Subject: Servo motor for our feed axes

Hello,

We build handling gantries and machine feeds, and we need a compact AC servo motor without a holding brake. We expect to take 10,000 a year and can pay about €260 each.

The motor must hold 2.7 Nm continuously at standstill in air of 40 °C, without a fan. It must give 11.3 Nm for 0.4 s and reach 7,000 rpm. A belt pulley loads the middle of the shaft end with 370 N across the shaft and 70 N along it, either way. The bearings should last 20,000 hours at a mean 3,000 rpm. After a power cut the position must still be known over 4,096 turns. Coolant splashes about, so please make it IP65.

The mounting face is 82 mm square, with a 50 j6 pilot 2.5 mm high and four 6.6 mm holes on a 95 mm circle. M6 screws go in from the motor's side. The shaft end is 14 k6 by 30 mm, with a 5 x 5 x 20 mm key and an M5 centre thread. Motors sit side by side at 95 mm pitch. There is 285 mm behind the mounting face and 80 mm above the shaft axis. The motor rides on the axis, so 5 kg is the limit.

Our drive runs on 400 V mains. Its link is about 540 V, and 700 V when braking. It gives 5.3 A rms continuously and 24 A at peak, supplies 8 V for feedback, and cuts the current when the winding reaches 155 °C. Its power and feedback cables are 12 and 8.8 mm thick and arrive with their connectors fitted, the largest 21.6 x 13 mm. They come from the rear, and a tug on them must not reach the connectors.

As a motor maker, you told us that your casting tools may have one side slide at most, and that final assembly is by hand.

Regards

**Design reasoning**

**What the axis asks of the motor**

Three cases size the motor: 2.7 Nm held without a fan, 11.3 Nm for 0.4 s, and the belt's 370 N at 15 mm in front of the mounting face. The 95 mm pitch and the 82 mm face call for a slender body, and the length has to fit within 285 mm.

**Torque from an 82 mm square**

A 40 mm rotor in an 80 mm stack needs a shear stress of 2.7 / (2π × 0.02² × 0.08) = 13 kPa, which is reasonable for a closed motor with rare-earth magnets. Ferrite magnets are cheaper, but give about a third of the field. They would need some 240 mm of stack, and with 175 mm for everything else the motor would be 415 mm long. I use neodymium arcs 3 mm thick, of a 180 °C grade.

There are six poles and 18 slots, with nine coils of 30 turns. An estimated 0.75 T in the gap over a 50° arc gives 1.05 mWb a pole. That makes 4.44 × 50 Hz × 90 turns × 1.05 mWb × √3 × 0.96 = 35 V between lines per 1,000 rpm. The torque constant is then √3 × 35 / 104.7 = 0.58 Nm/A. So 5.3 A gives 3.1 Nm before losses, and 24 A gives 13.9 Nm before saturation. At 7,000 rpm the motor generates 245 V, against 540 / √2 = 382 V from the drive.

Cogging repeats every 20°, so the magnets stand in four rings, each turned 5° from the last, which costs the factor of 0.96 above. At 7,000 rpm each 7 g magnet pulls outward with 68 N. The 0.3 mm glass band sees 6 × 68 / (2π × 20 × 0.3) = 11 MPa from this, of the several hundred that such tape bears. The air gap is 0.5 mm.

**Getting rid of the heat**

A phase has 25 m of 0.8 mm wire, about 1.2 Ω hot, so standstill torque costs 3 × 5.3² × 1.2 = 101 W. The current density is 10.5 A/mm², and 14.9 in a phase held at its crest, which is high without a fan. The stack therefore sits directly in aluminium. I expect the housing to reach about 100 °C, which a heat run must confirm. Metal that hot burns at a touch, so a hot-surface sign is glued on top of the housing, where a neighbour at 95 mm pitch can't hide it. The manual must ask for a guard on the machine, open to the air, wherever a hand can reach.

**Holding steel in hot aluminium**

The stack is shrunk in with 0.07 to 0.19 mm of interference. At 100 °C the aluminium outgrows the steel by 72 × 11e-6 × 80 = 0.063 mm, so the loosest fit only just holds. It lets go at about 108 °C, before the winding need reach its cut-off. A 4 mm pin through the underside then takes 11.3 / 0.035 = 320 N. It stands in a pocket made by turning nine sheets of the stack by 240°, so no second sheet shape is needed.

**An extruded middle between two cast ends**

A cast stator housing would need draft over 140 mm: at 1° that is 2.4 mm of extra wall at one end, to be turned out of the bore. An extrusion in 6063-T6 needs no draft. It also brings the corner channels for the M6 heads, which clear the walls by 2 mm, and the ports for tie screws and dowels. Only its ends, bore, plate recess and pin hole are machined.

The front shield and rear housing are die-cast in A380, centred on spigots and sealed with O-rings. Four M4 tie screws clamp all three, outside the O-rings. At 1.7 Nm each pulls about 2.1 kN, and friction holds 4 × 2,100 × 0.15 × 0.042 = 53 Nm. When the housing warms by 80 K, the screws gain at most 0.00088 × 205 GPa = 180 MPa. With 9.9 mm² of shank, each then pulls up to 2,100 + 180 × 9.9 = 3.9 kN. That is about 440 MPa in the thread, well within class 10.9, and the slim shank keeps the gain low. A 2.5 mm dowel at each joint would see 265 N if friction were lost, or 54 MPa in shear.

**A belt on the shaft end**

The front bearing, a 6203, sits 15 mm behind the mounting face; the rear one, a 6202, is 176.5 mm further back. The belt loads them with 370 × 206.5 / 176.5 = 433 N and 63 N. The front one is fixed by shoulders and retaining rings. The rear one floats against a 90 N wave spring, so the 70 N push can't unload the front bearing. In the other direction the front bearing carries 160 N. Its equivalent load is about 550 N, and (9,600 / 550)³ million turns is about 29,500 hours at 3,000 rpm.

The shaft is C45. At the keyway an 11 mm circle remains, with 43 MPa of torsion at peak torque and 370 × 8 / 131 = 23 MPa of bending. Doubled for the notch, they make 2 × √(23² + 3 × 43²) = 156 MPa, against about 250 MPa in fatigue.

**Knowing the position after a power cut**

An optical multiturn encoder would take a large share of €260 and dislikes the heat at the motor's rear. A frameless resolver has only windings and steel there. A small board behind it is to count turns from a lithium cell: 0.8 Ah at 15 µA is about six years, less when hot. Its circuit isn't in the model yet. A key clocks the resolver's rotor to the magnets. Its stator is turned to the commutation angle and held by three cleats.

**Cables that arrive with connectors on**

Sockets on top of the body would be simple, but their board would lie at 43 mm above the axis instead of 15. With the same room over them for plugs and bent cores, the lid would rise from 71.5 to 99.5 mm, and 80 are allowed. So the power socket and the thermistor's sink into the room between stator and rear bearing, where a braked motor has its brake. The feedback socket sits on the counter's board. All three open upward through windows under the terminal lid.

The lid's entry window is 29 x 20 mm, so the connectors pass. A split rubber seal and two slotted plates, each closed by a slide, are then laid round the jackets. The seal may push back with 400 to 600 N, an estimate to be tested, so the plates are aluminium castings. Inside, a clamp squeezes both jackets by 9% against a rib.

A moulded PPS carrier covers the rear winding head, guards the shaft and holds the power socket board. The power contacts are rated 26 A.

**What 10,000 a year pays for**

Sheets are stamped on progressive dies, and gaskets and slot insulation are die-cut. The castings have draft. The rear housing has one slide, for the box seat, and the lid one, for the cable entry. The shaft and balancing plates are turned from bar.

**Putting it together, and opening it again**

The stator is wound, fitted with its carrier and varnished. The socket board slides in and its leads are soldered in the open. The stator then goes into the heated housing from behind, and the pin is pressed in. The front bearing goes into its shield, then the rotor into the bearing. The housing is lowered over it and the rear bearing pressed on with the shaft's drive end backed up. Only then does the lip seal go in, over a sleeve. Rear housing, tie screws, resolver, board, cell, cover and lid follow.

In service, four screws open the lid for the connectors, and four open the rear cover for cell, board and resolver.

**Check against the brief**

- 2.7 Nm continuous: met on current; the temperature is to be tested, also at the signal connectors, which are rated 105 °C.
- 11.3 Nm for 0.4 s: to be tested, with 19% left for saturation.
- 7,000 rpm: met on voltage and band stress; heating at that speed is to be tested.
- Shaft load and life: met for fatigue, 29,500 hours by calculation; the life of the grease in this heat is to be tested. At a constant 7,000 rpm the fatigue life would be about 12,700 hours.
- Position over 4,096 turns: not shown until the counter's circuit is designed; then to be tested.
- 8 V for feedback: meant for the counter. The resolver also needs 7 V at 10 kHz; the buyer must say whether the drive supplies and reads it.
- IP65: to be tested.
- Mounting face and shaft end: met, pilot 50 j6 x 2.5 mm, four 6.6 mm holes on 95 mm, shaft end 14 k6 x 30 mm, key 5 x 5 x 20 mm, M5 thread.
- Pitch 95 mm: met, 82.25 mm over the tag.
- Length 285 mm: met, 255 mm to the entry screws' heads.
- Height 80 mm: met, 71.5 mm.
- Mass 5 kg: met, 4.5 kg by the parts list.
- 700 V link: insulation to be tested, power socket included. The socket is rated 600 V rms, which covers the 700 / √2 = 495 V rms between phases. But reflections in a long cable can nearly double the link's pulses to 1,400 V, above the peak of such a voltage, 600 × √2 = 849 V. Unless the buyer confirms a short or filtered cable, or the socket's maker allows such pulses, the socket must change, and the cable's plug with it.
- Cut-off at 155 °C: a thermistor on the winding head reports it, but for one phase only. At standstill the other two can be hotter, so all three need sensing; to be tested.
- Cables: the connectors pass; the clamp's hold is to be tested.
- One slide a tool, and assembly by hand: met.
- €260: not costed, which must be done before release. The extrusion, the resolver with its counter, and the single sheet shape serve it.

The weak spots are the high current density, a shrink fit that relies on its pin above 108 °C, and the polyester slot insulation, usually classed for 130 °C: a class F laminate must replace it unless its life near 155 °C is proved. The cell also has to be replaced in time.

design.py (build123d, millimetres) builds the pieces and their assembly, and ends with product, the parts list, where each made piece names the folder of its shop programs. Its other words: bodies: what moves as one, the first standing still; joins: how the copies of a body hold; joints: a tree, each at 0 in the pose drawn; cables: drawn only; order: each copy with the way it comes from, and how far; show: about six seconds of the product at work; stands: false if it is held, hung or bolted down; mounted: what a wall, door or bench holds; in_place: wound, tied or threaded where it sits; carries: the load of its use; yearly: how many are made in a year; spec: the ratings, loads, sizes and flows of such a product; drives: what moves each axis; tools: tool points with their payload; tolerances: datums, sizes and fits that matter, by piece. Part 1 of 2:

FILE: design.py
"""Six-pole AC servo motor: 82 mm flange, 2.7 Nm, keyed shaft, multiturn resolver, no brake."""
import math
from functools import cache

from build123d import *


# Pieces on the axis are built along Z with Y up. Stations (_Z) run back from the flange face.
# Turned contours are lists of (diameter, z).

# Body
BODY = 82
HALF = BODY / 2
CHANNEL, CHANNEL_R, EDGE_R = 26.6, 6, 1
JOINT_Z = 10  # front shield to stator housing
SEAM_Z = 150
END_Z = 243
STOCK = 0.5  # on the machined faces of die castings
TIE_X, TIE_Y = 35.5, 22
TIE_D, TIE_L, TIE_THREAD_L, TIE_SHANK = 4, 155, 14, 3.55
PORT_D, PORT_X, PORT_Y = 3, 22, 36.5  # dowel ports, near the ends of the upper and lower lobes
CAP_HEADS = {3: (5.5, 2.5, 1.65), 4: (7, 3, 2.2)}  # ISO 4762: diameter, key, depth of the hexagon
CLEAR = {2.5: 2.7, 3: 3.4, 4: 4.5}

# Flange and shaft end: pilot 50 j6, PCD 95, DIN 748 end 14 k6 x 30, DIN 6885 A key, DIN 332 D M5 centre
FLANGE_T, FLANGE_R = 8, 5
BOLT_CIRCLE, BOLT_HOLE = 95, 6.6
PILOT_D, PILOT_H = 50, 2.5
RECESS_D, RECESS_Z = 42, 1
END_D, END_L = 14, 30
KEY_W, KEYWAY_DEPTH, KEY_L, KEY_Z = 5, 3, 20, -17
KEY_ANGLE = -30
CENTRE_THREAD, CENTRE_THREAD_L = 5, 12.5
CENTRE_DRILL, CENTRE_DEPTH, CENTRE_MOUTH = 4.2, 17, 8.1

# Bearings and shaft seal: bore, outside, width, inner ring's outside
SEAL = (17, 28, 6)
FRONT_BEARING, FRONT_BEARING_Z = (17, 40, 12, 24.4), 9  # 6203, fixed
REAR_BEARING, REAR_BEARING_Z = (15, 35, 11, 21.4), 186  # 6202, floating
FRONT_SEAT_END = FRONT_BEARING_Z + FRONT_BEARING[2]
REAR_SEAT_END = REAR_BEARING_Z + REAR_BEARING[2]
K6 = 0.01  # shaft end and journals over size
SHAFT_GROOVE, SHAFT_RING_T = (16.2, 1.1), 1  # DIN 471
BORE_GROOVE, BORE_RING_T = (42.5, 1.85), 1.75  # DIN 472
SPRING_ROOM, SPRING_BITE, SPRING_T, SPRING_RIMS = 2, 0.3, 0.4, (28, 34.5)
FRONT_HUB_D, FRONT_HUB_END, SHIELD_WEB, LOBE_CORE = 48, 26.7, 3.7, 3.6

# Spigots of the stator housing with their O-ring grooves, and the rabbets that take them
RABBET_D, RABBET_L = 76.8, 4.8
SPIGOT_D, SPIGOT_L = RABBET_D - 0.04, 4.5
ORING, ORING_ROOT, ORING_GROOVE, ORING_AT = (74, 1.5), 74.4, 2, 2.1

# Stator: 18 slots, single-layer chain winding, 30 turns a coil, about 35 V per 1000 rpm
SLOTS, POLES = 18, 6
SLOT_PITCH, COILS = 360 / SLOTS, SLOTS // 2
SHEET_T, SHEETS = 0.5, 160
STACK_Z, STACK_L = 46, SHEETS * SHEET_T
STACK_END = STACK_Z + STACK_L
STATOR_SEAT, SHRINK_FIT, STATOR_BORE, RAW_BORE = 72, 0.1, 41, 70.5
SHRINK_LIMITS, SEAT_LIMITS = (-0.03, 0.06), (-0.03, 0)  # the sheet, which grows as its die wears, stays tight in the hot M7 seat
TOOTH_W, SLOT_MOUTH, SLOT_NECK, SLOT_TOP, SLOT_FLOOR = 3.8, 2, 21.2, 22, 31.5
WELD_GROOVES, WELD_GROOVE_R, WELD_GROOVE_OUT = 3, 1.5, 0.3
PIN_D, PIN_L, PIN_SINK, PIN_NOTCH, PIN_FLOOR = 4, 6, 4.6, 4.05, 34.5  # locks the stack if overheating eases the shrink fit
PIN_PACK = range(16, 25)  # sheets turned by 240 degrees, whose notches make the pin's pocket
PIN_Z = STACK_Z + (PIN_PACK.start + PIN_PACK.stop) / 2 * SHEET_T
LINER_T, LINER_CUFF, WEDGE_CENTRE, WEDGE_LAP = 0.25, 2, 22.75, 3.5
WEDGE_END = SLOT_TOP + WEDGE_LAP
COIL_SPAN = 360 / POLES
HEAD_L, HEAD_IN, HEAD_OUT, HEAD_OVER, BUNDLE_H = 16, 25.1, 31.9, 6, 8
PAPER_UNDER, PAPER_OVER, PAPER_PAST = 2, 1, 6  # phase paper beyond the heads: below, above, and degrees at each end
PAPER_H = PAPER_UNDER + BUNDLE_H + PAPER_OVER
CORD_D, CORD_W, SLEEVE_R = 0.5, 1.2, 33.5
PHASE_STARTS = (56, 28, 0)  # where each lead leaves its coil's head
STATOR_ANGLE = 20  # brings the three phase starts under the terminal box

# Rotor: four staggered rings of surface magnets under glass tape
CORE_BORE, CORE_D, CORE_KEY_L, CORE_NOTCH, NOTCH_R = 24, 33.4, 70, 2.2, 0.3
BOND = 0.04
MAGNET_T, MAGNET_ARC, MAGNET_RINGS, STAGGER = 3, 50, 4, 5
ROTOR_D = 40
PLATE_D, PLATE_BORE, PLATE_T, PLATE_FIT = 39, 22, 4, 0.04  # on knurled seats
BALANCE_HOLES, BALANCE_HOLE_D, BALANCE_CIRCLE = 12, 3, 31

# Resolver, size 15
RESOLVER_D, RESOLVER_L, RESOLVER_BORE, RESOLVER_Z = 37, 16, 9.52, 201
RESOLVER_END = RESOLVER_Z + RESOLVER_L
RESOLVER_KEY, RESOLVER_KEYWAY, RESOLVER_KEY_L, RESOLVER_KEY_Z = 3, 1.8, 8, 207  # DIN 6885 A
CLEAT_AT, CLEAT_D, CLEAT_T, CLEAT_CIRCLE = 12, 9, 1.6, 44
CLEAT_HEEL, HEEL_FROM, CLEAT_NIP, CLEAT_SPOT = 0.5, 2.5, 0.04, 10
TAIL_THREAD, TAIL_PITCH, TAIL_Z, TAIL_CENTRE = 8, 1, 227.5, 3.35

# Rear housing; its own z runs back from the seam
COVER_T = 2.8
GASKET_T, GASKET_GAP, GASKET_INSET = 1.5, 1, 2
REAR_L = END_Z - SEAM_Z - COVER_T - GASKET_GAP
EAR_L = 8.5
SIDE_HALF, SLOPE_FOOT, SLOPE_TOP = 17.3, 34, 31.5
REAR_DRAFT = 0.5
SEAT_Y, SEAT_Z = 43, 45
WALL_FRONT, WALL_BACK = REAR_SEAT_END - SEAM_Z, RESOLVER_Z - SEAM_Z
REAR_HUB_D, REAR_HUB_Z = 44, REAR_BEARING_Z - SEAM_Z - 1
CLEAT_SEAT = WALL_BACK + CLEAT_AT - CLEAT_HEEL - CLEAT_NIP
REAR_WALL, ROOM_R, ROOF_R, EAVES_Y = 3.3, 32.5, 36.5, 27.5
POST_Z, POST_D, POST_PLACES = 79, 6, [(28.3, 0), (22, 18)]
SEAT_WINDOWS = [(25, 30, 26), (69.5, 22, 25)]  # place, length and width, over the power and the feedback sockets
COVER_SCREW_X, COVER_SCREW_Y = 35.4, 11.7
DOWEL_D, DOWEL_L, DOWEL_DEPTH, DOWEL_AT = 2.5, 12, 6, (PORT_X, -PORT_Y)  # 1.5 d and more from rabbet and outside
CELL_D, CELL_L, CELL_Y, CELL_Z = 14.5, 25, -27.5, 75
PAD_T, PAD_GAP = 3, 2
CLAMP_X, CLAMP_W, CLAMP_T = 17.5, 9, 1.2
CLAMP_Z = CELL_Z + CELL_D / 2 + PAD_GAP
PAD_SHAPE, CLAMP_SHAPE = (CELL_L - 3, CLAMP_W, 1), (2 * CLAMP_X + 8, CLAMP_W, 3)

# Terminal lid; built on its seat, X along the motor and Z up
LID_L, LID_W, LID_R, LID_H = 88, 53, 4.5, 28.5
RIM_H, LID_PARTING = 10, 4.5
LID_SCREW_X, LID_SCREW_Y = 39.5, 22
HOOD_X, HOOD_Y, HOOD_CORNER, HOOD_LEAN, HOOD_R = 43, 25.8, 55, 1.7, 3.5
NECK_Y, NECK_X, ENTRY_X = 17, 44.2, 50.5
ROOM_X, ROOM_Y, ROOM_CORNER, ROOM_DRAFT, LID_ROOF = 39.5, 22.1, 51, 3, 2.5
LID_GASKET_W, LID_GASKET_T, LID_GASKET_GAP = 3.1, 1.5, 1.2
ENTRY_PLATE_T, ENTRY_R = 2.75, 4
OPENINGS = [(-8, 14), (9, 9)]  # place and size: power, feedback
SLIDE_TOP = -4
MARK_D, MARK_DEPTH, MARK_AT = 4, 0.15, (21.5, 9.5)
LOCK_WASHER_T, FAN_WASHER_T = 0.9, 0.5

# The drive's cables come with their plugs on: these pass the lid's window, and seal, plates and clamp are closed round the jackets
CABLES = [(x, d) for (x, _), d in zip(OPENINGS, (12, 8.8))]  # place and size
ENTRY_WINDOW, ENTRY_POCKET, POCKET_DEPTH = (29, 20, 4), (35, 24, 5), 5
ENTRY_SEAL_T, ENTRY_SEAL_OVER, ENTRY_SEAL_GRIP, MEMBRANE_T = 6, 0.2, 0.6, 1
GRIP_X, GRIP_SCREW_Y, GRIP_W, GRIP_H, GRIP_SEAT, GRIP_SQUEEZE = 24, 17.7, 7, 7, 11.25, 0.09  # cable clamp

# Labels; a shape is length, width and corner radius
RECESS_L, RECESS_H, RECESS_DEPTH, RECESS_R, LABEL_Z = 78, 45, 0.5, 2.5, 53.5
LABEL_SHAPE, LABEL_T = (75, 42, 2), 0.5
TAG_SHAPE, TAG_T, TAG_Z, TAG_Y = (34, 11, 1.5), 0.25, 121, -1
SIGN_R, SIGN_CORNER, SIGN_T = 15, 2, 0.25  # hot-surface triangle, on top

# Boards and their sockets
BOARD_T = 1.6
FEEDBACK_R, FEEDBACK_TOP, FEEDBACK_HALF = 31.5, 29.3, 16.5
FEEDBACK_SOCKETS = {"resolver": (-17.5, 6), "cell": (14, 2)}  # place and ways
SOCKET_BOARD_L, SOCKET_BOARD_W, SOCKET_BOARD_Y, SOCKET_BOARD_Z = 35, 36, 15, 17
GH_PITCH, GH_T, GH_L, GH_MATED = 1.25, 4.25, 4.05, 7.15  # JST GH
MEGA_PITCH, POWER_SOCKET, POWER_PEG = 5.7, (12, 12.4, 14.8), (5.33, -5.62)  # Molex Mega-Fit
MINI_PITCH, PILOT_SOCKET, FEEDBACK_SOCKET = 4.2, (5.4, 9.6, 12.8), (22.2, 10, 12.8)  # Molex Mini-Fit Jr.
MINI_ROWS, MINI_PINS_AT, MINI_PEGS_AT = 5.5, 16.65, 6.6  # between the rows; middle of the pins, and pegs, behind the mouth
PILOT_X, EARTH_PAD = 14, (8.5, -10.5)
PHASE_PADS = [(-11, MEGA_PITCH / 2 + 6.5 * k) for k in (1, 0, -1)]
SENSOR_PADS = [(PILOT_X, 8), (PILOT_X, 12)]
EARTH_Z, LUG_T, LUG_RISE = 49, 0.8, 20

# Lead carrier on the rear winding head; its z runs back from the seam
CARRIER_D, CARRIER_T, SKIRT_T, CARRIER_DRAFT = STATOR_SEAT - 0.2, 2, 1.8, 0.55
CARRIER_FACE, CARRIER_END = SOCKET_BOARD_Z - SOCKET_BOARD_L / 2, SOCKET_BOARD_Z + SOCKET_BOARD_L / 2
GUARD_BORE, GUARD_T, RAIL_LIP, RAIL_T = 22, 1.8, 2, 2.4
LEAD_HOLE, SENSOR_HOLE, SENSOR_WAY = 2.8, 4, (30.5, 10)

LOW = (Align.CENTER, Align.CENTER, Align.MIN)
HIGH = (Align.CENTER, Align.CENTER, Align.MAX)


def polar(r, angle):
    return r * math.cos(math.radians(angle)), r * math.sin(math.radians(angle))


def slope(angle):
    return math.tan(math.radians(angle))


def four(x, y):
    return [(x, y), (-x, y), (-x, -y), (x, -y)]


def spigot_contour(face, way):
    """From the tip of a spigot to its shoulder."""
    return [(SPIGOT_D - 0.8, face + way * SPIGOT_L), (SPIGOT_D, face + way * (SPIGOT_L - 0.4)), (SPIGOT_D, face)]


def rabbet_contour(face, way):
    return [(RABBET_D + 0.6, face), (RABBET_D, face + way * 0.8), (RABBET_D, face + way * RABBET_L), (RABBET_D - 1.8, face + way * RABBET_L)]


PILOT = [(PILOT_D - 0.8, -PILOT_H), (PILOT_D, 0.4 - PILOT_H), (PILOT_D, 0)]
SEAL_FLOOR, SHIELD_NECK = RECESS_Z + SEAL[2], 26
SEAL_BORE = [(RECESS_D + 0.6, -PILOT_H), (RECESS_D, 0.3 - PILOT_H), (RECESS_D, RECESS_Z), (SEAL[1] + 0.6, RECESS_Z), (SEAL[1], RECESS_Z + 0.8),
             (SEAL[1], SEAL_FLOOR), (SHIELD_NECK, SEAL_FLOOR)]
FRONT_SEAT = [(FRONT_BEARING[1] + 1, FRONT_HUB_END), (FRONT_BEARING[1], FRONT_HUB_END - 0.8), (FRONT_BEARING[1], FRONT_BEARING_Z),
              (35, FRONT_BEARING_Z), (35, FRONT_BEARING_Z - 0.5), (SHIELD_NECK, FRONT_BEARING_Z - 0.5)]
FRONT_HUB = [(FRONT_HUB_D - 1, FRONT_HUB_END), (FRONT_HUB_D, FRONT_HUB_END - 0.5), (FRONT_HUB_D, JOINT_Z)]  # datum for turning the pilot
HOUSING_L = SEAM_Z - JOINT_Z
SPIGOTS = [(0, -1), (HOUSING_L, 1)]
HOUSING_BORE = [(STATOR_SEAT + 0.8, HOUSING_L + SPIGOT_L), (STATOR_SEAT, HOUSING_L + SPIGOT_L - 1), (STATOR_SEAT, STACK_Z - JOINT_Z),
                (RAW_BORE, STACK_Z - JOINT_Z)]
REAR_SEAT = [(REAR_BEARING[1] + 1, REAR_HUB_Z), (REAR_BEARING[1], REAR_HUB_Z + 0.8), (REAR_BEARING[1], WALL_FRONT + SPRING_ROOM),
             (27, WALL_FRONT + SPRING_ROOM), (27, WALL_BACK)]
RESOLVER_SEAT = [(RESOLVER_D + 1, CLEAT_SEAT), (RESOLVER_D, CLEAT_SEAT - 0.5), (RESOLVER_D, WALL_BACK), REAR_SEAT[-1]]
END_SEAT, FRONT_JOURNAL, REAR_JOURNAL = END_D + K6, FRONT_BEARING[0] + K6, REAR_BEARING[0] + K6
PLATE_SEAT, CORE_SEAT, RESOLVER_JOURNAL = PLATE_BORE + PLATE_FIT, CORE_BORE - BOND, RESOLVER_BORE - 0.02
FRONT_NECK, REAR_NECK, TAIL_NECK = 21.5, 19.5, 14
SHAFT_FRONT = [(END_D - 1.6, -END_L), (END_SEAT, 0.8 - END_L), (END_SEAT, 0), (FRONT_JOURNAL - 1, 0), (FRONT_JOURNAL, 1.2), (FRONT_JOURNAL, FRONT_SEAT_END),
               (FRONT_NECK, FRONT_SEAT_END), (FRONT_NECK, STACK_Z - PLATE_T - 2), (PLATE_SEAT, STACK_Z - PLATE_T - 1), (PLATE_SEAT, STACK_Z), (CORE_SEAT, STACK_Z)]
SHAFT_REAR = [(TAIL_THREAD - 1.6, TAIL_Z), (TAIL_THREAD, TAIL_Z - 0.8), (TAIL_THREAD, RESOLVER_END - 3), (RESOLVER_JOURNAL - 0.6, RESOLVER_END - 3),
              (RESOLVER_JOURNAL, RESOLVER_END - 3.5), (RESOLVER_JOURNAL, RESOLVER_Z), (TAIL_NECK, RESOLVER_Z), (TAIL_NECK, REAR_SEAT_END + 1.5),
              (REAR_JOURNAL, REAR_SEAT_END + 0.5), (REAR_JOURNAL, REAR_BEARING_Z), (REAR_NECK, REAR_BEARING_Z), (REAR_NECK, STACK_END + PLATE_T + 4),
              (PLATE_SEAT, STACK_END + PLATE_T + 1), (PLATE_SEAT, STACK_END), (CORE_SEAT - 0.4, STACK_END), (CORE_SEAT, STACK_END - 0.3)]
# Keyways: diameter of the seat, middle, length, width, depth
KEYWAYS = {"output": (END_D, KEY_Z, KEY_L, KEY_W, KEYWAY_DEPTH), "core": (CORE_BORE, STACK_Z + STACK_L / 2, CORE_KEY_L, KEY_W, KEYWAY_DEPTH),
           "resolver": (RESOLVER_JOURNAL, RESOLVER_KEY_Z, RESOLVER_KEY_L, RESOLVER_KEY, RESOLVER_KEYWAY)}
PLATE_HOLE = [(PLATE_BORE + 1, PLATE_T), (PLATE_BORE, PLATE_T - 0.5), (PLATE_BORE, 0.5), (PLATE_BORE + 1, 0)]

TIES, PORTS = four(TIE_X, TIE_Y), four(PORT_X, PORT_Y)
BOLTS = [polar(BOLT_CIRCLE / 2, 45 + 90 * k) for k in range(4)]
CLEAT_ANGLES = [105 + 120 * k for k in range(3)]
CLEATS = [polar(CLEAT_CIRCLE / 2, angle) for angle in CLEAT_ANGLES]
POSTS = [(side * x, y) for side in (1, -1) for x, y in POST_PLACES]
CLAMP_POSTS = [(-CLAMP_X, CELL_Y), (CLAMP_X, CELL_Y)]
COVER_SCREWS = four(COVER_SCREW_X, COVER_SCREW_Y)
SEAT = Plane((0, SEAT_Y, 0), x_dir=(0, 0, 1), z_dir=(0, 1, 0))  # the box seat on the rear housing
LID_SCREWS = [(SEAT_Z + x, y) for x, y in four(LID_SCREW_X, LID_SCREW_Y)]
GRIP_SCREWS = [(GRIP_X, -GRIP_SCREW_Y), (GRIP_X, GRIP_SCREW_Y)]

# Tapped holes: places, height of the face, thread, depth of thread
PITCH = {2.5: 0.45, 3: 0.5, 4: 0.7, 5: 0.8}
DRILL_POINT = 140
TIE_TAPS = (TIES, JOINT_Z, TIE_D, 7.55)
REAR_TAPS = {"cover": (COVER_SCREWS, REAR_L, 3, 7.5), "cell clamp": (CLAMP_POSTS, CLAMP_Z, 2.5, 6), "board": (POSTS, POST_Z, 2.5, 6),
             "cleat": (CLEATS, CLEAT_SEAT, 2.5, 6)}
SEAT_TAPS = {"lid": (LID_SCREWS, 0, 4, 7.5), "earth": ([(EARTH_Z, 0)], 0, 4, 7.4)}
GRIP_TAPS = (GRIP_SCREWS, -GRIP_SEAT, 3, 6.5)  # seen from below


def drill_depth(d, thread_depth):
    """To the tip of the tap drill."""
    return thread_depth + 1.55 * PITCH[d] + (d - PITCH[d]) / 2 / slope(DRILL_POINT / 2)


# ---------------------------------------------------------------- sketches and features that pieces share
def section(contour, solid=True):
    """The half section of a turned contour; solid closes it on the axis."""
    points = [(d / 2, z) for d, z in contour]
    if solid:
        points = [(0, points[0][1]), *points, (0, points[-1][1])]
    with BuildSketch(Plane.XZ) as s:
        Polygon(*dict.fromkeys(points), align=None)
    return s.sketch


def ring(inner, outer, z0, z1):
    return section([(inner, z0), (outer, z0), (outer, z1), (inner, z1)], solid=False)


def rounded(corners, plane=Plane.XY):
    """A polygon of (x, y, corner radius)."""
    with BuildSketch(plane) as s:
        Polygon(*[c[:2] for c in corners], align=None)
        for x, y, r in corners:
            if r:
                fillet(s.vertices().sort_by_distance((x, y, 0))[0], r)
    return s.sketch


def cast_section(contour):
    """The half section of a contour of (diameter, z, corner radius)."""
    return rounded([(d / 2, z, r) for d, z, r in contour], Plane.XZ)


def both_sides(half):
    """Corners of the side y < 0, in rising x, and their mirror images."""
    return half + [(x, -y, r) for x, y, r in reversed(half)]


def all_round(quarter):
    """Corners of the first quadrant, anticlockwise, and their mirror images."""
    upper = quarter + [(-x, y, r) for x, y, r in reversed(quarter)]
    return upper + [(-x, -y, r) for x, y, r in upper]


def tapped(places, face, d, depth, plane=Plane.XY):
    """The room of blind tapped holes."""
    core, tip = d - PITCH[d], drill_depth(d, depth)
    with BuildPart() as hole:
        revolve(section([(d, 0), (d, -depth), (core, -depth), (core, core / 2 / slope(DRILL_POINT / 2) - tip), (0, -tip)]), Axis.Z)
    return [plane.location * Pos(x, y, face) * hole.part for x, y in places]


def cored(places, face, d, depth, plane=Plane.XY):
    """The room of tapered core pins."""
    with BuildPart() as pin:
        Cone(d / 2 - depth * slope(2.5), d / 2, depth, align=HIGH)
    return [plane.location * Pos(x, y, face) * pin.part for x, y in places]


def oring_groove(face, way):
    return [face + way * ORING_AT + side * ORING_GROOVE / 2 for side in (-1, 1)]


BODY_CORNERS = all_round([(HALF, CHANNEL, EDGE_R), (CHANNEL, CHANNEL, CHANNEL_R), (CHANNEL, HALF, EDGE_R)])
REAR_TAPER = REAR_L * slope(REAR_DRAFT)


def rear_corners(inset=0.0, top=HALF):
    """The cross-shaped section of the rear housing."""
    edge = max(1.5 - inset, 0.6)
    quarter = [(HALF - inset, SIDE_HALF - inset, edge), (SLOPE_FOOT - 0.6 * inset, SIDE_HALF - inset, 3 + inset),
               (CHANNEL - inset, SLOPE_TOP - 0.25 * inset, 6 + inset), (CHANNEL - inset, HALF - inset, edge)]
    return [(x, y + (top - HALF) * (y > ROOF_R), r) for x, y, r in all_round(quarter)]


def box_corners(grow=0.0, shift=0.0):
    """The eight-sided room of the terminal box."""
    x, y, corner = ROOM_X + grow, ROOM_Y + grow, ROOM_CORNER + grow * math.sqrt(2)
    return [(a + shift, b, r) for a, b, r in all_round([(x, corner - x, 4 + grow), (corner - y, y, 4 + grow)])]


# ---------------------------------------------------------------- housings
@cache
def front_shield_casting():
    top = JOINT_Z + STOCK
    with BuildPart() as p:
        with BuildSketch(Plane.XY.offset(-STOCK)):
            RectangleRounded(BODY, BODY, FLANGE_R)
        extrude(amount=FLANGE_T + STOCK, taper=1)
        extrude(rounded(BODY_CORNERS, Plane.XY.offset(-STOCK)), top + STOCK, taper=1)
        revolve(section([(PILOT_D + 1, -PILOT_H - STOCK), (PILOT_D + 1.4, 0)]), Axis.Z)
        # Dish, ribs and bearing hub
        revolve(section([(FRONT_HUB_D + 1.6, top), (FRONT_HUB_D + 0.8, FRONT_HUB_END + STOCK)]), Axis.Z)
        dish = [(FRONT_HUB_D + 1.6, top, 0), (FRONT_HUB_D + 2.2, SHIELD_WEB, 2), (RABBET_D - 1.6, SHIELD_WEB, 1), (RABBET_D - 0.8, top, 0)]
        revolve(cast_section(dish), Axis.Z, mode=Mode.SUBTRACT)
        with BuildSketch(Plane.XY.offset(SHIELD_WEB - 0.5)):
            with PolarLocations((FRONT_HUB_D + RABBET_D) / 4, 8, 22.5):
                Rectangle(16, 4)
        extrude(amount=1.8, taper=10)
        revolve(section([(RECESS_D - 1, -PILOT_H - STOCK), (RECESS_D - 1.6, RECESS_Z - STOCK), (SEAL[1] - 1, RECESS_Z - STOCK), (SEAL[1] - 1.6, SEAL_FLOOR - STOCK),
                         (SHIELD_NECK - 1.4, SEAL_FLOOR - STOCK), (SHIELD_NECK - 1, FRONT_BEARING_Z + STOCK), (FRONT_BEARING[1] - 1.6, FRONT_BEARING_Z + STOCK),
                         (FRONT_BEARING[1] - 0.6, FRONT_HUB_END + STOCK)]), Axis.Z, mode=Mode.SUBTRACT)
        add(cored(BOLTS, FLANGE_T, BOLT_HOLE - 0.6, FLANGE_T + STOCK), mode=Mode.SUBTRACT)
        spare = [at for at in PORTS if at != DOWEL_AT]  # the dowel's hole is too fine for a core pin, and is drilled from the solid
        add(cored(TIES, top, 3, 7.5) + cored(spare, top, LOBE_CORE, 7.5), mode=Mode.SUBTRACT)
    return p.part


def make_front_shield():
    with BuildPart() as p:
        add(front_shield_casting())
        revolve(section([*PILOT, (2 * BODY, 0), (2 * BODY, JOINT_Z), *FRONT_HUB[::-1]]), Axis.Z, mode=Mode.INTERSECT)
        revolve(section([*rabbet_contour(JOINT_Z, -1), (RAW_BORE, JOINT_Z)], solid=False), Axis.Z, mode=Mode.SUBTRACT)
        revolve(section(SEAL_BORE + FRONT_SEAT[::-1]), Axis.Z, mode=Mode.SUBTRACT)
        revolve(ring(0, BORE_GROOVE[0], FRONT_SEAT_END, FRONT_SEAT_END + BORE_GROOVE[1]), Axis.Z, mode=Mode.SUBTRACT)
        with Locations(*BOLTS):
            Hole(BOLT_HOLE / 2)
        with Locations((*DOWEL_AT, JOINT_Z)):
            Cylinder(DOWEL_D / 2, DOWEL_DEPTH, align=HIGH, mode=Mode.SUBTRACT)
        add(tapped(*TIE_TAPS), mode=Mode.SUBTRACT)
    return p.part


def housing_profile():
    with BuildSketch() as s:
        add(rounded(BODY_CORNERS))
        Circle(RAW_BORE / 2, mode=Mode.SUBTRACT)
        with Locations(*TIES):  # tie screw ports
            Circle(CLEAR[4] / 2, mode=Mode.SUBTRACT)
        with Locations(*PORTS):
            Circle(PORT_D / 2, mode=Mode.SUBTRACT)
    return s.sketch


def make_stator_housing():
    with BuildPart() as p:
        extrude(housing_profile(), HOUSING_L)
        for face, way in SPIGOTS:
            revolve(section([*spigot_contour(face, way), (RAW_BORE, face), (RAW_BORE, face + way * SPIGOT_L)], solid=False), Axis.Z)
            revolve(ring(ORING_ROOT, RABBET_D, *oring_groove(face, way)), Axis.Z, mode=Mode.SUBTRACT)
        revolve(section(HOUSING_BORE), Axis.Z, mode=Mode.SUBTRACT)
        with BuildSketch(Plane.YZ.offset(-HALF)):
            with Locations((0, LABEL_Z - JOINT_Z)):
                RectangleRounded(RECESS_H, RECESS_L, RECESS_R)
        extrude(amount=RECESS_DEPTH, mode=Mode.SUBTRACT)
        with Locations(Plane.XZ.offset(HALF)), Locations((0, PIN_Z - JOINT_Z)):  # reamed for the stator pin, in the underside
            CounterSinkHole(PIN_D / 2, PIN_SINK / 2, HALF - PIN_FLOOR, 90)
    return p.part


def room_corners(inset, side):
    """A hollow that follows the rear housing's section, up to the roof under the terminal box; side is half the height of its side bays."""
    def wall(y):
        return SLOPE_FOOT - 1.12 * inset - (y - SIDE_HALF) * (SLOPE_FOOT - CHANNEL) / (SLOPE_TOP - SIDE_HALF)

    bay, lobe, jamb = HALF - inset, CHANNEL - inset, wall(SIDE_HALF - inset)
    right = [(lobe, -bay, 2.5), (lobe, 0.25 * inset - SLOPE_TOP, 4), (wall(SIDE_HALF), -SIDE_HALF, 0), (jamb, -side, 1.2), (bay, -side, 2),
             (bay, side, 2), (jamb, side, 1.2), (wall(SIDE_HALF), SIDE_HALF, 0), (wall(EAVES_Y), EAVES_Y, 2.5)]
    if side >= SIDE_HALF - inset:
        right = [corner for corner in right if corner[2]]
    return right + [(-x, y, r) for x, y, r in reversed(right)]


@cache
def brake_room():
    """The front hollow of the rear housing, which holds no brake in this version"""
    step = RABBET_L + STOCK
    with BuildPart() as p:
        extrude(rounded(room_corners(REAR_WALL, SIDE_HALF - REAR_WALL), Plane.XY.offset(step)), WALL_FRONT - step, taper=1)
        revolve(section([(RABBET_D - 1.1, step), (RABBET_D - 2.2, WALL_FRONT)]), Axis.Z, mode=Mode.INTERSECT)
        revolve(section([(2 * ROOM_R + 2, step), (2 * ROOM_R + 0.4, WALL_FRONT)]), Axis.Z)
        revolve(section([(RABBET_D - 0.6, -STOCK), (RABBET_D - 1.1, step)]), Axis.Z)
        shoulder, neck = WALL_FRONT + SPRING_ROOM - STOCK, REAR_SEAT[-1][0] - 1
        revolve(cast_section([(0, WALL_FRONT, 0), (REAR_HUB_D + 4, WALL_FRONT, 0), (REAR_HUB_D, WALL_FRONT - 0.5, 2), (REAR_HUB_D - 1, REAR_HUB_Z - STOCK, 0),
                              (0, REAR_HUB_Z - STOCK, 0)]), Axis.Z, mode=Mode.SUBTRACT)
        revolve(section([(REAR_BEARING[1] - 0.6, REAR_HUB_Z - STOCK), (REAR_BEARING[1] - 1.6, shoulder), (neck, shoulder), (neck - 0.4, WALL_BACK + STOCK)]), Axis.Z)
    return p.part


@cache
def feedback_room():
    """The rear hollow, with resolver seat, board posts and the cell's cradle"""
    mouth, floor, boss = REAR_L + STOCK, Plane.XY.offset(WALL_BACK), CLEAT_SEAT - WALL_BACK
    with BuildPart() as p:
        extrude(rounded(room_corners(REAR_WALL + 1, COVER_SCREW_Y - 3.2), Plane.XY.offset(mouth)), WALL_BACK - mouth, taper=1)
        revolve(section([(2 * ROOM_R, mouth), (2 * ROOM_R - 1.4, WALL_BACK)]), Axis.Z)
        for places, top in ((POSTS, POST_Z), (CLAMP_POSTS, CLAMP_Z)):
            with Locations(floor), Locations(*places):
                Cone(POST_D / 2 + 0.6, POST_D / 2, top - WALL_BACK, align=LOW, mode=Mode.SUBTRACT)
            with BuildSketch(floor):
                with Locations(*[(x + math.copysign(6, x), y) for x, y in places]):
                    Rectangle(12, 3.4)
            extrude(amount=top - 1.5 - WALL_BACK, taper=1.2, mode=Mode.SUBTRACT)
        with BuildPart(mode=Mode.SUBTRACT):
            with BuildSketch(floor):
                with Locations((0, CELL_Y - 1.5)), GridLocations(12, 1, 2, 1):
                    Rectangle(4, 19.5)
            extrude(amount=CELL_Z - 3 - WALL_BACK, taper=2)
            with Locations((0, CELL_Y, CELL_Z)):
                Cylinder(CELL_D / 2, CELL_L, rotation=(0, 90, 0), mode=Mode.SUBTRACT)
        with Locations(floor):
            Cone(REAR_HUB_D / 2 + 0.4, REAR_HUB_D / 2, boss, align=LOW, mode=Mode.SUBTRACT)
            with Locations(*CLEATS):
                Cone(CLEAT_D / 2 + 0.6, CLEAT_D / 2 + 0.2, boss + STOCK, align=LOW, mode=Mode.SUBTRACT)
        with BuildSketch(floor):  # a web where a cleat's boss stands close to a post
            with BuildLine():
                Line(CLEATS[-1], POSTS[0])
            trace(line_width=POST_D - 1)
        extrude(amount=boss - STOCK, dir=(0, 0, 1), taper=1.2, mode=Mode.SUBTRACT)
        revolve(section([(RESOLVER_D - 1.6, WALL_BACK + STOCK), (RESOLVER_D - 0.7, CLEAT_SEAT + STOCK)]), Axis.Z)
    return p.part


@cache
def box_well():
    """The well under the lid, with the earth boss, one window for power and one for feedback"""
    top = SEAT.offset(STOCK)
    with BuildPart() as p:
        extrude(rounded(box_corners(-0.7, SEAT_Z), top), -13, taper=2)
        with BuildSketch(SEAT.offset(-13)):
            with Locations((EARTH_Z, 0)):
                Circle(5.3)
        extrude(amount=14, taper=2, mode=Mode.SUBTRACT)
        Cylinder(ROOF_R, REAR_L, align=LOW, mode=Mode.SUBTRACT)
        Cylinder(RABBET_D / 2 + 2, RABBET_L + 3.5, align=LOW, mode=Mode.SUBTRACT)
        with BuildSketch(top):
            for z, length, width in SEAT_WINDOWS:
                with Locations((z, 0)):
                    RectangleRounded(length, width, 2.5)
        extrude(amount=-15, taper=2)
        add(cored(LID_SCREWS + [(EARTH_Z, 0)], STOCK, 3, 8.5, SEAT))
        with Locations(top), Locations(*LID_SCREWS, (EARTH_Z, 0)):  # the core pins' chamfered roots lie in the seat's stock
            Cone(1.3, 1.3 + STOCK, STOCK, align=HIGH)
    return p.part


@cache
def rear_housing_casting():
    front = Plane.XY.offset(-STOCK)
    with BuildPart() as p:
        extrude(rounded(rear_corners(top=SEAT_Y + 4), front), REAR_L + 2 * STOCK, taper=REAR_DRAFT)
        ears = all_round([(HALF, CHANNEL, EDGE_R), (CHANNEL, CHANNEL, CHANNEL_R), (CHANNEL, ROOF_R, 0)])
        extrude(rounded(ears, front), EAR_L + STOCK, taper=REAR_DRAFT)
        split(bisect_by=SEAT.offset(STOCK), keep=Keep.BOTTOM)
        with BuildSketch(SEAT.offset(HALF - SEAT_Y)):
            with Locations((SEAT_Z, 0)):
                Rectangle(2 * LID_L, BODY)
                RectangleRounded(LID_L, LID_W + 0.6, LID_R, mode=Mode.SUBTRACT)
        extrude(amount=5, mode=Mode.SUBTRACT)
        for room in (brake_room(), feedback_room(), box_well()):
            add(room, mode=Mode.SUBTRACT)
    return p.part


def make_rear_housing():
    with BuildPart() as p:
        add(rear_housing_casting())
        Cylinder(BODY, REAR_L, align=LOW, mode=Mode.INTERSECT)
        split(bisect_by=SEAT, keep=Keep.BOTTOM)
        revolve(section(rabbet_contour(0, 1)), Axis.Z, mode=Mode.SUBTRACT)
        revolve(ring(0, REAR_HUB_D + 2, REAR_HUB_Z - 2, REAR_HUB_Z), Axis.Z, mode=Mode.SUBTRACT)
        revolve(section(REAR_SEAT + RESOLVER_SEAT[::-1]), Axis.Z, mode=Mode.SUBTRACT)
        with Locations(*[(x, y, CLEAT_SEAT) for x, y in CLEATS]):
            Cylinder(CLEAT_SPOT / 2, 2 * STOCK, align=LOW, mode=Mode.SUBTRACT)
        with Locations(*TIES):
            Cylinder(CLEAR[4] / 2, EAR_L, align=LOW, mode=Mode.SUBTRACT)
        with Locations(DOWEL_AT):
            Cylinder(DOWEL_D / 2, DOWEL_DEPTH, align=LOW, mode=Mode.SUBTRACT)
        for taps in REAR_TAPS.values():
            add(tapped(*taps), mode=Mode.SUBTRACT)
        for taps in SEAT_TAPS.values():
            add(tapped(*taps, SEAT), mode=Mode.SUBTRACT)
    return p.part


def make_rear_cover():
    with BuildPart() as p:
        extrude(rounded(rear_corners(REAR_TAPER - 0.3)), COVER_T, taper=2)
        fillet(p.edges().group_by(Axis.Z)[-1], 0.6)
        with BuildPart():  # the rim lands on the housing and sets the gasket's squeeze
            extrude(rounded(rear_corners(REAR_TAPER - 0.3)), -GASKET_GAP, taper=3)
            extrude(rounded(rear_corners(GASKET_INSET - 0.2), Plane.XY.offset(-GASKET_GAP)), GASKET_GAP, taper=5, mode=Mode.SUBTRACT)
        lip = 2 * ROOM_R - 0.8  # locating lip
        revolve(cast_section([(lip - 4.4, 0, 0), (lip, 0, 0), (lip - 0.2, -2.4, 0.7), (lip - 4, -2.4, 0.7)]), Axis.Z)
        fillet([e for e in p.edges().filter_by(GeomType.CIRCLE) if e.radius > ROOM_R / 2 and abs(e.center().Z) < 0.01], 0.5)
        with Locations(*COVER_SCREWS):
            Cone(CLEAR[3] / 2, CLEAR[3] / 2 + 0.15, COVER_T, align=LOW, mode=Mode.SUBTRACT)
    return p.part


def make_cover_gasket():
    with BuildPart() as p:
        extrude(rounded(rear_corners(GASKET_INSET)), GASKET_T)
        Hole(ROOM_R)
        with Locations(*COVER_SCREWS):
            Hole(CLEAR[3] / 2)
    return p.part


# ---------------------------------------------------------------- terminal box
def hood_corners(lean):
    """The hood in plan: cut corners in front, a scoop round each rear screw, then the entry flange."""
    x, y, corner, slight = HOOD_X - lean, HOOD_Y - lean, HOOD_CORNER - lean * math.sqrt(2), lean / 3
    neck = NECK_Y - slight
    return both_sides([(-x, x - corner, 4.5), (y - corner, -y, 4.5), (corner - y, -y, 4.5), (corner - neck, -neck, 4), (NECK_X + slight, -neck, 4),
                       (NECK_X + slight, slight - LID_W / 2, 0), (ENTRY_X + 6, slight - LID_W / 2, 0)])


ENTRY = Plane((ENTRY_X, 0, LID_H / 2), x_dir=(0, 1, 0), z_dir=(1, 0, 0))  # the lid's entry face


def gripped(d):
    """What the clamp leaves of a cable's diameter."""
    return round(d * (1 - GRIP_SQUEEZE), 1)


@cache
def lid_room():
    with BuildPart() as p:
        extrude(rounded(box_corners()), LID_H - LID_ROOF, taper=ROOM_DRAFT)
        fillet(p.edges().group_by(Axis.Z)[-1], 1.5)
        extrude(rounded(box_corners(LID_GASKET_W + 0.1)), LID_GASKET_GAP, taper=3)
        # The cable clamp's two bosses, and the rib that it presses the cables against
        with BuildSketch(Plane.XY.offset(GRIP_SEAT)):
            with Locations(*[(x, y + math.copysign(3, y)) for x, y in GRIP_SCREWS]):
                SlotCenterToCenter(6, GRIP_W - 0.6, rotation=90)
        extrude(amount=LID_H - GRIP_SEAT, taper=-2, mode=Mode.SUBTRACT)
        for (_, d), (start, end) in zip(CABLES, ((-GRIP_SCREW_Y, GRIP_SCREW_Y), (3, GRIP_SCREW_Y))):
            with BuildSketch(Plane.XY.offset((LID_H + gripped(d)) / 2)):
                with Locations((GRIP_X, (start + end) / 2)):
                    RectangleRounded(3, end - start, 1)
            extrude(amount=LID_H / 2, taper=-3, mode=Mode.SUBTRACT)
    return p.part


@cache
def entry_window():
    """The seal's pocket, the window that the plugs pass, and coring beside the screws"""
    with BuildPart() as p:
        with BuildSketch(ENTRY):
            RectangleRounded(*ENTRY_POCKET)
        extrude(amount=-POCKET_DEPTH, taper=3)
        with BuildSketch(ENTRY.offset(-POCKET_DEPTH)):
            RectangleRounded(*ENTRY_WINDOW)
        extrude(amount=-12, taper=2)
        with BuildSketch(ENTRY):
            with Locations(*four(LID_SCREW_Y - 0.3, 8)):
                SlotOverall(6, 3.6, rotation=90)
        extrude(amount=-3.5, taper=4)
    return p.part


@cache
def terminal_lid_casting():
    parting = Plane.XY.offset(LID_PARTING)
    with BuildPart() as p:
        loft([rounded(hood_corners(0), parting), rounded(hood_corners(HOOD_LEAN), Plane.XY.offset(LID_H))], ruled=True)
        fillet([e for e in p.edges().group_by(Axis.Z)[-1] if e.center().X < ENTRY_X + 5], HOOD_R)
        with BuildSketch(parting) as rim:
            RectangleRounded(LID_L, LID_W, LID_R)
        with BuildSketch(parting) as web:
            with Locations((NECK_X - 1, 0)):
                Rectangle(6, LID_W - 3.4)
        for outline in (rim, web):
            extrude(outline.sketch, RIM_H - LID_PARTING, taper=1.5)
            extrude(outline.sketch, -LID_PARTING, taper=1.5)
        with BuildPart() as chin:
            with BuildSketch(parting):
                with Locations((NECK_X, 0)):
                    Rectangle(10, LID_W, align=(Align.MIN, Align.CENTER))
            extrude(amount=-LID_PARTING, taper=1.5)
            fillet(chin.edges().filter_by(Axis.X).group_by(Axis.Z)[0], ENTRY_R)
        split(bisect_by=ENTRY, keep=Keep.BOTTOM)
        add(lid_room(), mode=Mode.SUBTRACT)
        add(entry_window(), mode=Mode.SUBTRACT)
        add(cored(four(LID_SCREW_X, LID_SCREW_Y), 0, CLEAR[4] - 0.2, RIM_H, -Plane.XY), mode=Mode.SUBTRACT)
    return p.part


def make_terminal_lid():
    with BuildPart() as p:
        add(terminal_lid_casting())
        with Locations(*four(LID_SCREW_X, LID_SCREW_Y)):
            Cylinder(CLEAR[4] / 2, RIM_H, align=LOW, mode=Mode.SUBTRACT)
        with Locations(ENTRY), GridLocations(2 * LID_SCREW_Y, 1, 2, 1):
            Cylinder(2, ENTRY_X - NECK_X + 1, align=HIGH, mode=Mode.SUBTRACT)  # M4, through
        add(tapped(*GRIP_TAPS, Plane.XY.rotated((180, 0, 0))), mode=Mode.SUBTRACT)
    return p.part


def make_cable_clamp():
    """Screwed home on its bosses, it squeezes both jackets against the lid's rib"""
    with BuildPart() as p:
        with BuildSketch():
            SlotCenterToCenter(2 * GRIP_SCREW_Y, GRIP_W, rotation=90)
        extrude(amount=GRIP_H, taper=2)
        for y, d in CABLES:
            with Locations((0, y, (LID_H - gripped(d) + d) / 2 + GRIP_H - GRIP_SEAT)):
                Cylinder(d / 2, 2 * GRIP_W, rotation=(0, 90, 0), mode=Mode.SUBTRACT)
        with GridLocations(1, 2 * GRIP_SCREW_Y, 1, 2):
            Cone(CLEAR[3] / 2 + 0.25, CLEAR[3] / 2, GRIP_H, align=LOW, mode=Mode.SUBTRACT)
    return p.part


def make_entry_seal():
    """One of two like halves; its membranes are cut out when the cables are fitted"""
    width, height, r = ENTRY_POCKET
    with BuildPart() as p:
        with BuildSketch():
            RectangleRounded(width + ENTRY_SEAL_OVER, height + ENTRY_SEAL_OVER, r)
        extrude(amount=ENTRY_SEAL_T / 2)
        for x, d in CABLES:
            with Locations((x, 0, MEMBRANE_T / 2)):
                Cylinder((d - ENTRY_SEAL_GRIP) / 2, ENTRY_SEAL_T, align=LOW, mode=Mode.SUBTRACT)
        mirror(about=Plane.XY)
        split(bisect_by=Plane.ZX.offset(-ENTRY_SEAL_OVER / 2))
    return p.part


SLIDE_FROM, SLIDE_TO = OPENINGS[0][0] - OPENINGS[0][1] / 2, OPENINGS[1][0] + OPENINGS[1][1] / 2
SLIDE_X, SLIDE_W = (SLIDE_FROM + SLIDE_TO) / 2, SLIDE_TO - SLIDE_FROM
SLIDE_EAR_Y, SLIDE_EAR, SLIDE_EAR_T = -10, 4, 1.6  # ears keep the slide behind the plate


def make_entry_plate():
    """Two lie back to back, laid over the cables from above and from below; closed by their slides, they press the seal into its pocket."""
    with BuildPart() as p:
        with BuildSketch():
            RectangleRounded(LID_W - 0.4, LID_H, ENTRY_R)
        extrude(amount=ENTRY_PLATE_T, taper=2)
        fillet(p.edges().group_by(Axis.Z)[-1], 0.6)
        with Locations(*[(x, y, ENTRY_PLATE_T) for x, y in four(*MARK_AT)]):  # ejector marks
            Cylinder(MARK_D / 2, MARK_DEPTH, align=HIGH, mode=Mode.SUBTRACT)
        with BuildSketch():
            for x, d in OPENINGS:
                with Locations((x, -10)):
                    SlotCenterToCenter(20, d, rotation=90)
        extrude(amount=ENTRY_PLATE_T, taper=1, mode=Mode.SUBTRACT)
        with BuildSketch():
            with Locations((0, SLIDE_TOP)):
                Rectangle(16, 20, align=(Align.CENTER, Align.MAX))
        extrude(amount=ENTRY_PLATE_T, taper=1, mode=Mode.SUBTRACT)
        with BuildSketch():
            with Locations((SLIDE_X, SLIDE_EAR_Y)):
                Rectangle(SLIDE_W + SLIDE_EAR + 0.6, SLIDE_EAR + 0.5)
        extrude(amount=SLIDE_EAR_T, taper=2, mode=Mode.SUBTRACT)
        with GridLocations(2 * LID_SCREW_Y, 1, 2, 1):
            Cone(CLEAR[4] / 2 + 0.06, CLEAR[4] / 2, ENTRY_PLATE_T, align=LOW, mode=Mode.SUBTRACT)
    return p.part


def make_entry_slide():
    with BuildPart() as p:
        with BuildSketch():
            with Locations((SLIDE_X, -LID_H / 2)):
                Rectangle(SLIDE_W - 0.5, LID_H / 2 + SLIDE_TOP - 0.3, align=(Align.CENTER, Align.MIN))
        extrude(amount=ENTRY_PLATE_T, taper=1)
        with Locations((SLIDE_X, SLIDE_EAR_Y)):
            Box(SLIDE_W + SLIDE_EAR, SLIDE_EAR, SLIDE_EAR_T, align=LOW)
        for x, d in OPENINGS:
            with Locations((x, d / 2 + SLIDE_TOP - d / 6)):
                Cone(d / 2, d / 2 + 0.1, ENTRY_PLATE_T, align=LOW, mode=Mode.SUBTRACT)
    return p.part


def make_lid_gasket():
    with BuildPart() as p:
        extrude(rounded(box_corners(LID_GASKET_W)), LID_GASKET_T)
        extrude(rounded(box_corners()), LID_GASKET_T, mode=Mode.SUBTRACT)
    return p.part


def make_rating_plate():
    with BuildPart() as p:
        with BuildSketch():
            RectangleRounded(*LABEL_SHAPE)
        extrude(amount=LABEL_T)
    return p.part


def make_hot_surface_sign():
    with BuildPart() as p:
        extrude(rounded([(*polar(SIGN_R, angle), SIGN_CORNER) for angle in (90, 210, 330)]), SIGN_T)
    return p.part


def make_tag():
    with BuildPart() as p:
        with BuildSketch():
            RectangleRounded(*TAG_SHAPE)
        extrude(amount=TAG_T)
    return p.part


# ---------------------------------------------------------------- stator
def slot_half(x, inset=0.0):
    """Half the width of the slot on +X between its parallel teeth."""
    return x * slope(SLOT_PITCH / 2) - (TOOTH_W / 2 + inset) / math.cos(math.radians(SLOT_PITCH / 2))


def slot_flank(inset, top):
    """From top to where the flank meets the slot's round floor."""
    return [(x, slot_half(x, inset)) for x in (top, SLOT_FLOOR - SLOT_R - (SLOT_R - inset) * FLANK_SINE)]


def round_ended(side, tip, plane=Plane.XY):
    """The points of one side and their mirror images, closed by an arc through (tip, 0)."""
    other = [(x, -y) for x, y in side]
    with BuildSketch(plane) as s:
        with BuildLine():
            Polyline(*reversed(side), *other)
            ThreePointArc(other[-1], (tip, 0), side[-1])
        make_face()
    return s.sketch


def slot_lining(inset, top, plane=Plane.XY):
    return round_ended(slot_flank(inset, top), SLOT_FLOOR - inset, plane)


FLANK_SINE = math.sin(math.radians(SLOT_PITCH / 2))
SLOT_R = (SLOT_FLOOR * FLANK_SINE - TOOTH_W / 2) / (1 + FLANK_SINE)
SLOT_SIDE = [(STATOR_BORE / 2 - 1, SLOT_MOUTH / 2), (SLOT_NECK, SLOT_MOUTH / 2), *slot_flank(0, SLOT_TOP)]
NOTCH_ANGLE, NOTCH_SHAPE = SLOT_PITCH / 2, (STATOR_SEAT - 2 * PIN_FLOOR, PIN_NOTCH, NOTCH_R)  # behind a tooth, where the yoke is deepest
WELD_GROOVE_AT = [polar(STATOR_SEAT / 2 + WELD_GROOVE_OUT, NOTCH_ANGLE + 360 * (k + 0.5) / WELD_GROOVES) for k in range(WELD_GROOVES)]


def make_stator_lamination():
    with BuildPart() as p:
        with BuildSketch():
            Circle((STATOR_SEAT + SHRINK_FIT) / 2)
            Circle(STATOR_BORE / 2, mode=Mode.SUBTRACT)
            slot = round_ended(SLOT_SIDE, SLOT_FLOOR)
            with PolarLocations(0, SLOTS):
                add(slot, mode=Mode.SUBTRACT)
            with Locations(*WELD_GROOVE_AT):
                Circle(WELD_GROOVE_R, mode=Mode.SUBTRACT)
            with PolarLocations(STATOR_SEAT / 2, 1, NOTCH_ANGLE):
                RectangleRounded(*NOTCH_SHAPE, mode=Mode.SUBTRACT)
        extrude(amount=SHEET_T)
    return p.part


def make_slot_liner():
    """It runs up to the tooth tips."""
    with BuildPart() as p:
        extrude(slot_lining(0, SLOT_TOP), STACK_L / 2 + LINER_CUFF, both=True)
        extrude(slot_lining(LINER_T, SLOT_NECK), STACK_L, both=True, mode=Mode.SUBTRACT)
    return p.part


def wedge_r(inset):
    return WEDGE_CENTRE * FLANK_SINE - TOOTH_W / 2 - inset


def wedge_flank(inset, end):
    """From end to where the flank meets the wedge's round back."""
    return [(x, slot_half(x, inset)) for x in (end, WEDGE_CENTRE - wedge_r(inset) * FLANK_SINE)]


def make_slot_wedge():
    """A U under the tooth tips; its legs lap inside the liner, so the way from copper to iron is 3.5 long."""
    with BuildPart() as p:
        for inset, end, mode in ((LINER_T, WEDGE_END, Mode.ADD), (2 * LINER_T, SLOT_FLOOR, Mode.SUBTRACT)):
            extrude(round_ended(wedge_flank(inset, end), WEDGE_CENTRE - wedge_r(inset)), STACK_L / 2 + LINER_CUFF, both=True, mode=mode)
    return p.part


def bundle_r(angle):
    """A coil's head spirals inward from its first slot, passing outside one neighbour and inside the next."""
    return HEAD_OUT - (HEAD_OUT - HEAD_IN) * (angle + HEAD_OVER) / (COIL_SPAN + 2 * HEAD_OVER)

COIL_PITCH = 360 / COILS
BUNDLE_STEP = bundle_r(0) - bundle_r(COIL_PITCH)
BUNDLE_T = BUNDLE_STEP - LINER_T - BOND
HEAD_LEAN = math.degrees(math.atan(BUNDLE_STEP / math.radians(COIL_PITCH) / bundle_r(COIL_SPAN / 2)))
CROSSING = (COIL_SPAN - COIL_PITCH) / 2  # where a head lies beside the one before it
PAPER_ARC = [polar(bundle_r(a) - BUNDLE_STEP / 2, a) for a in (CROSSING + k * (CROSSING + HEAD_OVER + PAPER_PAST) for k in (-1, 0, 1))]


def make_coil():
    """Thirty turns as one bundle"""
    straight, under = STACK_L / 2 + LINER_CUFF + 0.3, STACK_L / 2 + HEAD_L - BUNDLE_H
    neck, slim = under - PAPER_UNDER - 0.2, (2 * LINER_T + BOND / 2, SLOT_TOP + 0.5)
    angles = [k * (COIL_SPAN + 2 * HEAD_OVER) / 8 - HEAD_OVER for k in range(9)]
    with BuildPart() as p:
        with BuildSketch(Plane.XY.offset(under)) as head:
            with BuildLine():
                edges = [Spline(*[polar(bundle_r(a) + side * BUNDLE_T / 2, a) for a in angles]) for side in (-1, 1)]
                Line(edges[0] @ 0, edges[1] @ 0)
                Line(edges[0] @ 1, edges[1] @ 1)
            make_face()
            fillet(head.vertices(), 1.3)
        extrude(amount=BUNDLE_H)
        fillet(p.edges().group_by(Axis.Z)[-1], 1.2)
        for angle in (0, COIL_SPAN):
            plane, r = Plane.XY.rotated((0, 0, angle)), bundle_r(angle)
            for side in (slim, (LINER_T + BOND / 2, WEDGE_END + 0.1)):  # between the wedge's legs, and behind them
                extrude(slot_lining(*side, plane), straight, dir=(0, 0, 1))
            knee = round_ended([(r - 1.25, 1.4), (r + 0.6, 1.6)], r + 1.4, plane.offset(neck))
            loft([slot_lining(*slim, plane.offset(straight)), knee], ruled=True)
            extrude(knee, under - neck, dir=(0, 0, 1))
        mirror(about=Plane.XY)
    return p.part


def make_phase_paper():
    """Parts the heads of two phases where they cross, and stands past them on every side."""
    with BuildPart() as p:
        with BuildLine(mode=Mode.PRIVATE):
            arc = ThreePointArc(*PAPER_ARC)
        with BuildSketch():
            trace(arc, LINER_T)
        extrude(amount=PAPER_H / 2, both=True)
    return p.part


def make_lacing():
    """Drawn taut round two heads and over the edges of the paper between them."""
    half, edge = (BUNDLE_STEP + BUNDLE_T + CORD_W * slope(HEAD_LEAN)) / 2, PAPER_H / 2
    side = [(0.3, -edge, 0.2), (half, PAPER_UNDER - edge, 0.1), (half, edge - PAPER_OVER - 0.35, 1.2), (0.3, edge, 0.2)]
    loop = rounded(side + [(-x, y, r) for x, y, r in reversed(side)])
    with BuildPart() as p:
        with BuildSketch(Plane.XZ):
            offset(loop, CORD_D)
            add(loop, mode=Mode.SUBTRACT)
        extrude(amount=CORD_W / 2, both=True)
    return p.part


def make_head_sleeve():
    with BuildPart() as p:
        revolve(ring(2 * SLEEVE_R, 2 * (SLEEVE_R + LINER_T), 0, HEAD_L), Axis.Z)
    return p.part


LEADS = [(bundle_r(along), COIL_PITCH * phase + along) for phase, along in enumerate(PHASE_STARTS)]  # radius and angle in the stator


def make_lead_carrier():
    """Its skirt covers the rear winding head, its tube guards the shaft, and its rails hold the socket board under the terminal box."""
    tip, inside, lean = STACK_END - SEAM_Z, CARRIER_FACE - CARRIER_T, 2 * slope(CARRIER_DRAFT)
    skirt, guard, half = lean * (CARRIER_FACE - tip), lean * SOCKET_BOARD_L, SOCKET_BOARD_W / 2
    below, above = SOCKET_BOARD_Y - RAIL_T, SOCKET_BOARD_Y + BOARD_T + RAIL_T
    with BuildPart() as p:
        revolve(cast_section([(CARRIER_D - skirt, tip, 0), (CARRIER_D, CARRIER_FACE, 0), (GUARD_BORE + 2 * GUARD_T + guard, CARRIER_FACE, 0),
                              (GUARD_BORE + 2 * GUARD_T, CARRIER_END, 0), (GUARD_BORE, CARRIER_END, 0), (GUARD_BORE + guard, inside, 1.5),
                              (CARRIER_D - 2 * SKIRT_T, inside, 0.8), (CARRIER_D - 2 * SKIRT_T + skirt, tip, 0)]), Axis.Z)
        with BuildSketch(Plane.XY.offset(CARRIER_FACE)):
            Polygon((half - RAIL_LIP, above), (half - RAIL_LIP, below), (11, 4), (12.4, 1), (half + RAIL_T, below + 1), (half + RAIL_T, above), align=None)
            mirror(about=Plane.YZ)
        extrude(amount=SOCKET_BOARD_L, dir=(0, 0, 1), taper=CARRIER_DRAFT)
        with BuildSketch(Plane.XY.offset(CARRIER_END)):
            with Locations((0, SOCKET_BOARD_Y + BOARD_T / 2)):
                Rectangle(SOCKET_BOARD_W + 0.1 + guard, BOARD_T + BOND + guard)
        extrude(amount=-SOCKET_BOARD_L, taper=CARRIER_DRAFT, mode=Mode.SUBTRACT)
        with BuildSketch(Plane.XY.offset(tip)):  # this tooth in the stack's notch clocks it
            with PolarLocations(PIN_FLOOR + 0.1, 1, STATOR_ANGLE + NOTCH_ANGLE):
                Rectangle(1, PIN_NOTCH - 0.35, align=(Align.MIN, Align.CENTER))
        extrude(amount=-2.5)
        for (r, angle), d in [*[(lead, LEAD_HOLE) for lead in LEADS], (SENSOR_WAY, SENSOR_HOLE)]:
            with Locations((*polar(r, STATOR_ANGLE + angle), CARRIER_FACE)):
                Cone(d / 2 + 0.4, d / 2, CARRIER_T, align=HIGH, mode=Mode.SUBTRACT)
    return p.part


def make_stator_pin():
    with BuildPart() as p:
        Cylinder(PIN_D / 2, PIN_L, align=LOW)
        chamfer(p.edges().filter_by(GeomType.CIRCLE), 0.4)
    return p.part


def make_bead(d, length):
    """A sleeved thermistor or splice that lies on the winding head."""
    with BuildPart() as p:
        Cylinder(d / 2, length, rotation=(90, 0, 0))
        fillet(p.edges().filter_by(GeomType.CIRCLE), d / 6)
    return p.part


# ---------------------------------------------------------------- rotor
def make_shaft():
    cone = (CENTRE_MOUTH - CENTRE_THREAD) / 2 / slope(30)
    point = CENTRE_DRILL / 2 / slope(DRILL_POINT / 2)
    centre = [(CENTRE_MOUTH, 0), (CENTRE_THREAD, cone), (CENTRE_THREAD, CENTRE_THREAD_L), (CENTRE_DRILL, CENTRE_THREAD_L),
              (CENTRE_DRILL, CENTRE_DEPTH - point), (0, CENTRE_DEPTH)]
    with BuildPart() as p:
        revolve(section(SHAFT_FRONT + SHAFT_REAR[::-1]), Axis.Z)
        revolve(ring(SHAFT_GROOVE[0], FRONT_NECK, FRONT_BEARING_Z - SHAFT_GROOVE[1], FRONT_BEARING_Z), Axis.Z, mode=Mode.SUBTRACT)
        revolve(section([(d, z - END_L) for d, z in centre]), Axis.Z, mode=Mode.SUBTRACT)
        revolve(section([(0, TAIL_Z - TAIL_CENTRE / 2 / slope(30)), (TAIL_CENTRE, TAIL_Z)]), Axis.Z, mode=Mode.SUBTRACT)
        for d, z, length, width, depth in KEYWAYS.values():
            with BuildSketch(Plane.YZ.offset(d / 2 - depth)):
                with Locations((0, z)):
                    SlotOverall(length, width, rotation=90)
            extrude(amount=width, mode=Mode.SUBTRACT)
    return p.part


def make_key(name):
    length, width = KEYWAYS[name][2:4]
    with BuildPart() as p:
        with BuildSketch(Plane.YZ):
            SlotOverall(length - 0.1, width + 0.02, rotation=90)  # tight in a P9 keyway
        extrude(amount=width)
        chamfer(p.edges().filter_by(Plane.YZ), 0.25)
    return p.part


def make_rotor_lamination():
    with BuildPart() as p:
        with BuildSketch():
            Circle(CORE_D / 2)
            Circle(CORE_BORE / 2, mode=Mode.SUBTRACT)
            with Locations((CORE_BORE / 2, 0)):
                RectangleRounded(2 * CORE_NOTCH, KEY_W + 2 * BOND, NOTCH_R, mode=Mode.SUBTRACT)
        extrude(amount=SHEET_T)
    return p.part


def make_magnet():
    with BuildPart() as p:
        revolve(ring(CORE_D + BOND, CORE_D + 2 * MAGNET_T, 0.05, STACK_L / MAGNET_RINGS - 0.05), Axis.Z, MAGNET_ARC)
        chamfer([e for e in p.edges().filter_by(Axis.Z) if math.hypot(e.center().X, e.center().Y) > CORE_D / 2 + 1], 1)  # thinned against cogging
    return p.part


def make_rotor_band():
    with BuildPart() as p:
        revolve(ring(CORE_D + 2 * MAGNET_T, ROTOR_D, 0, STACK_L), Axis.Z)
    return p.part
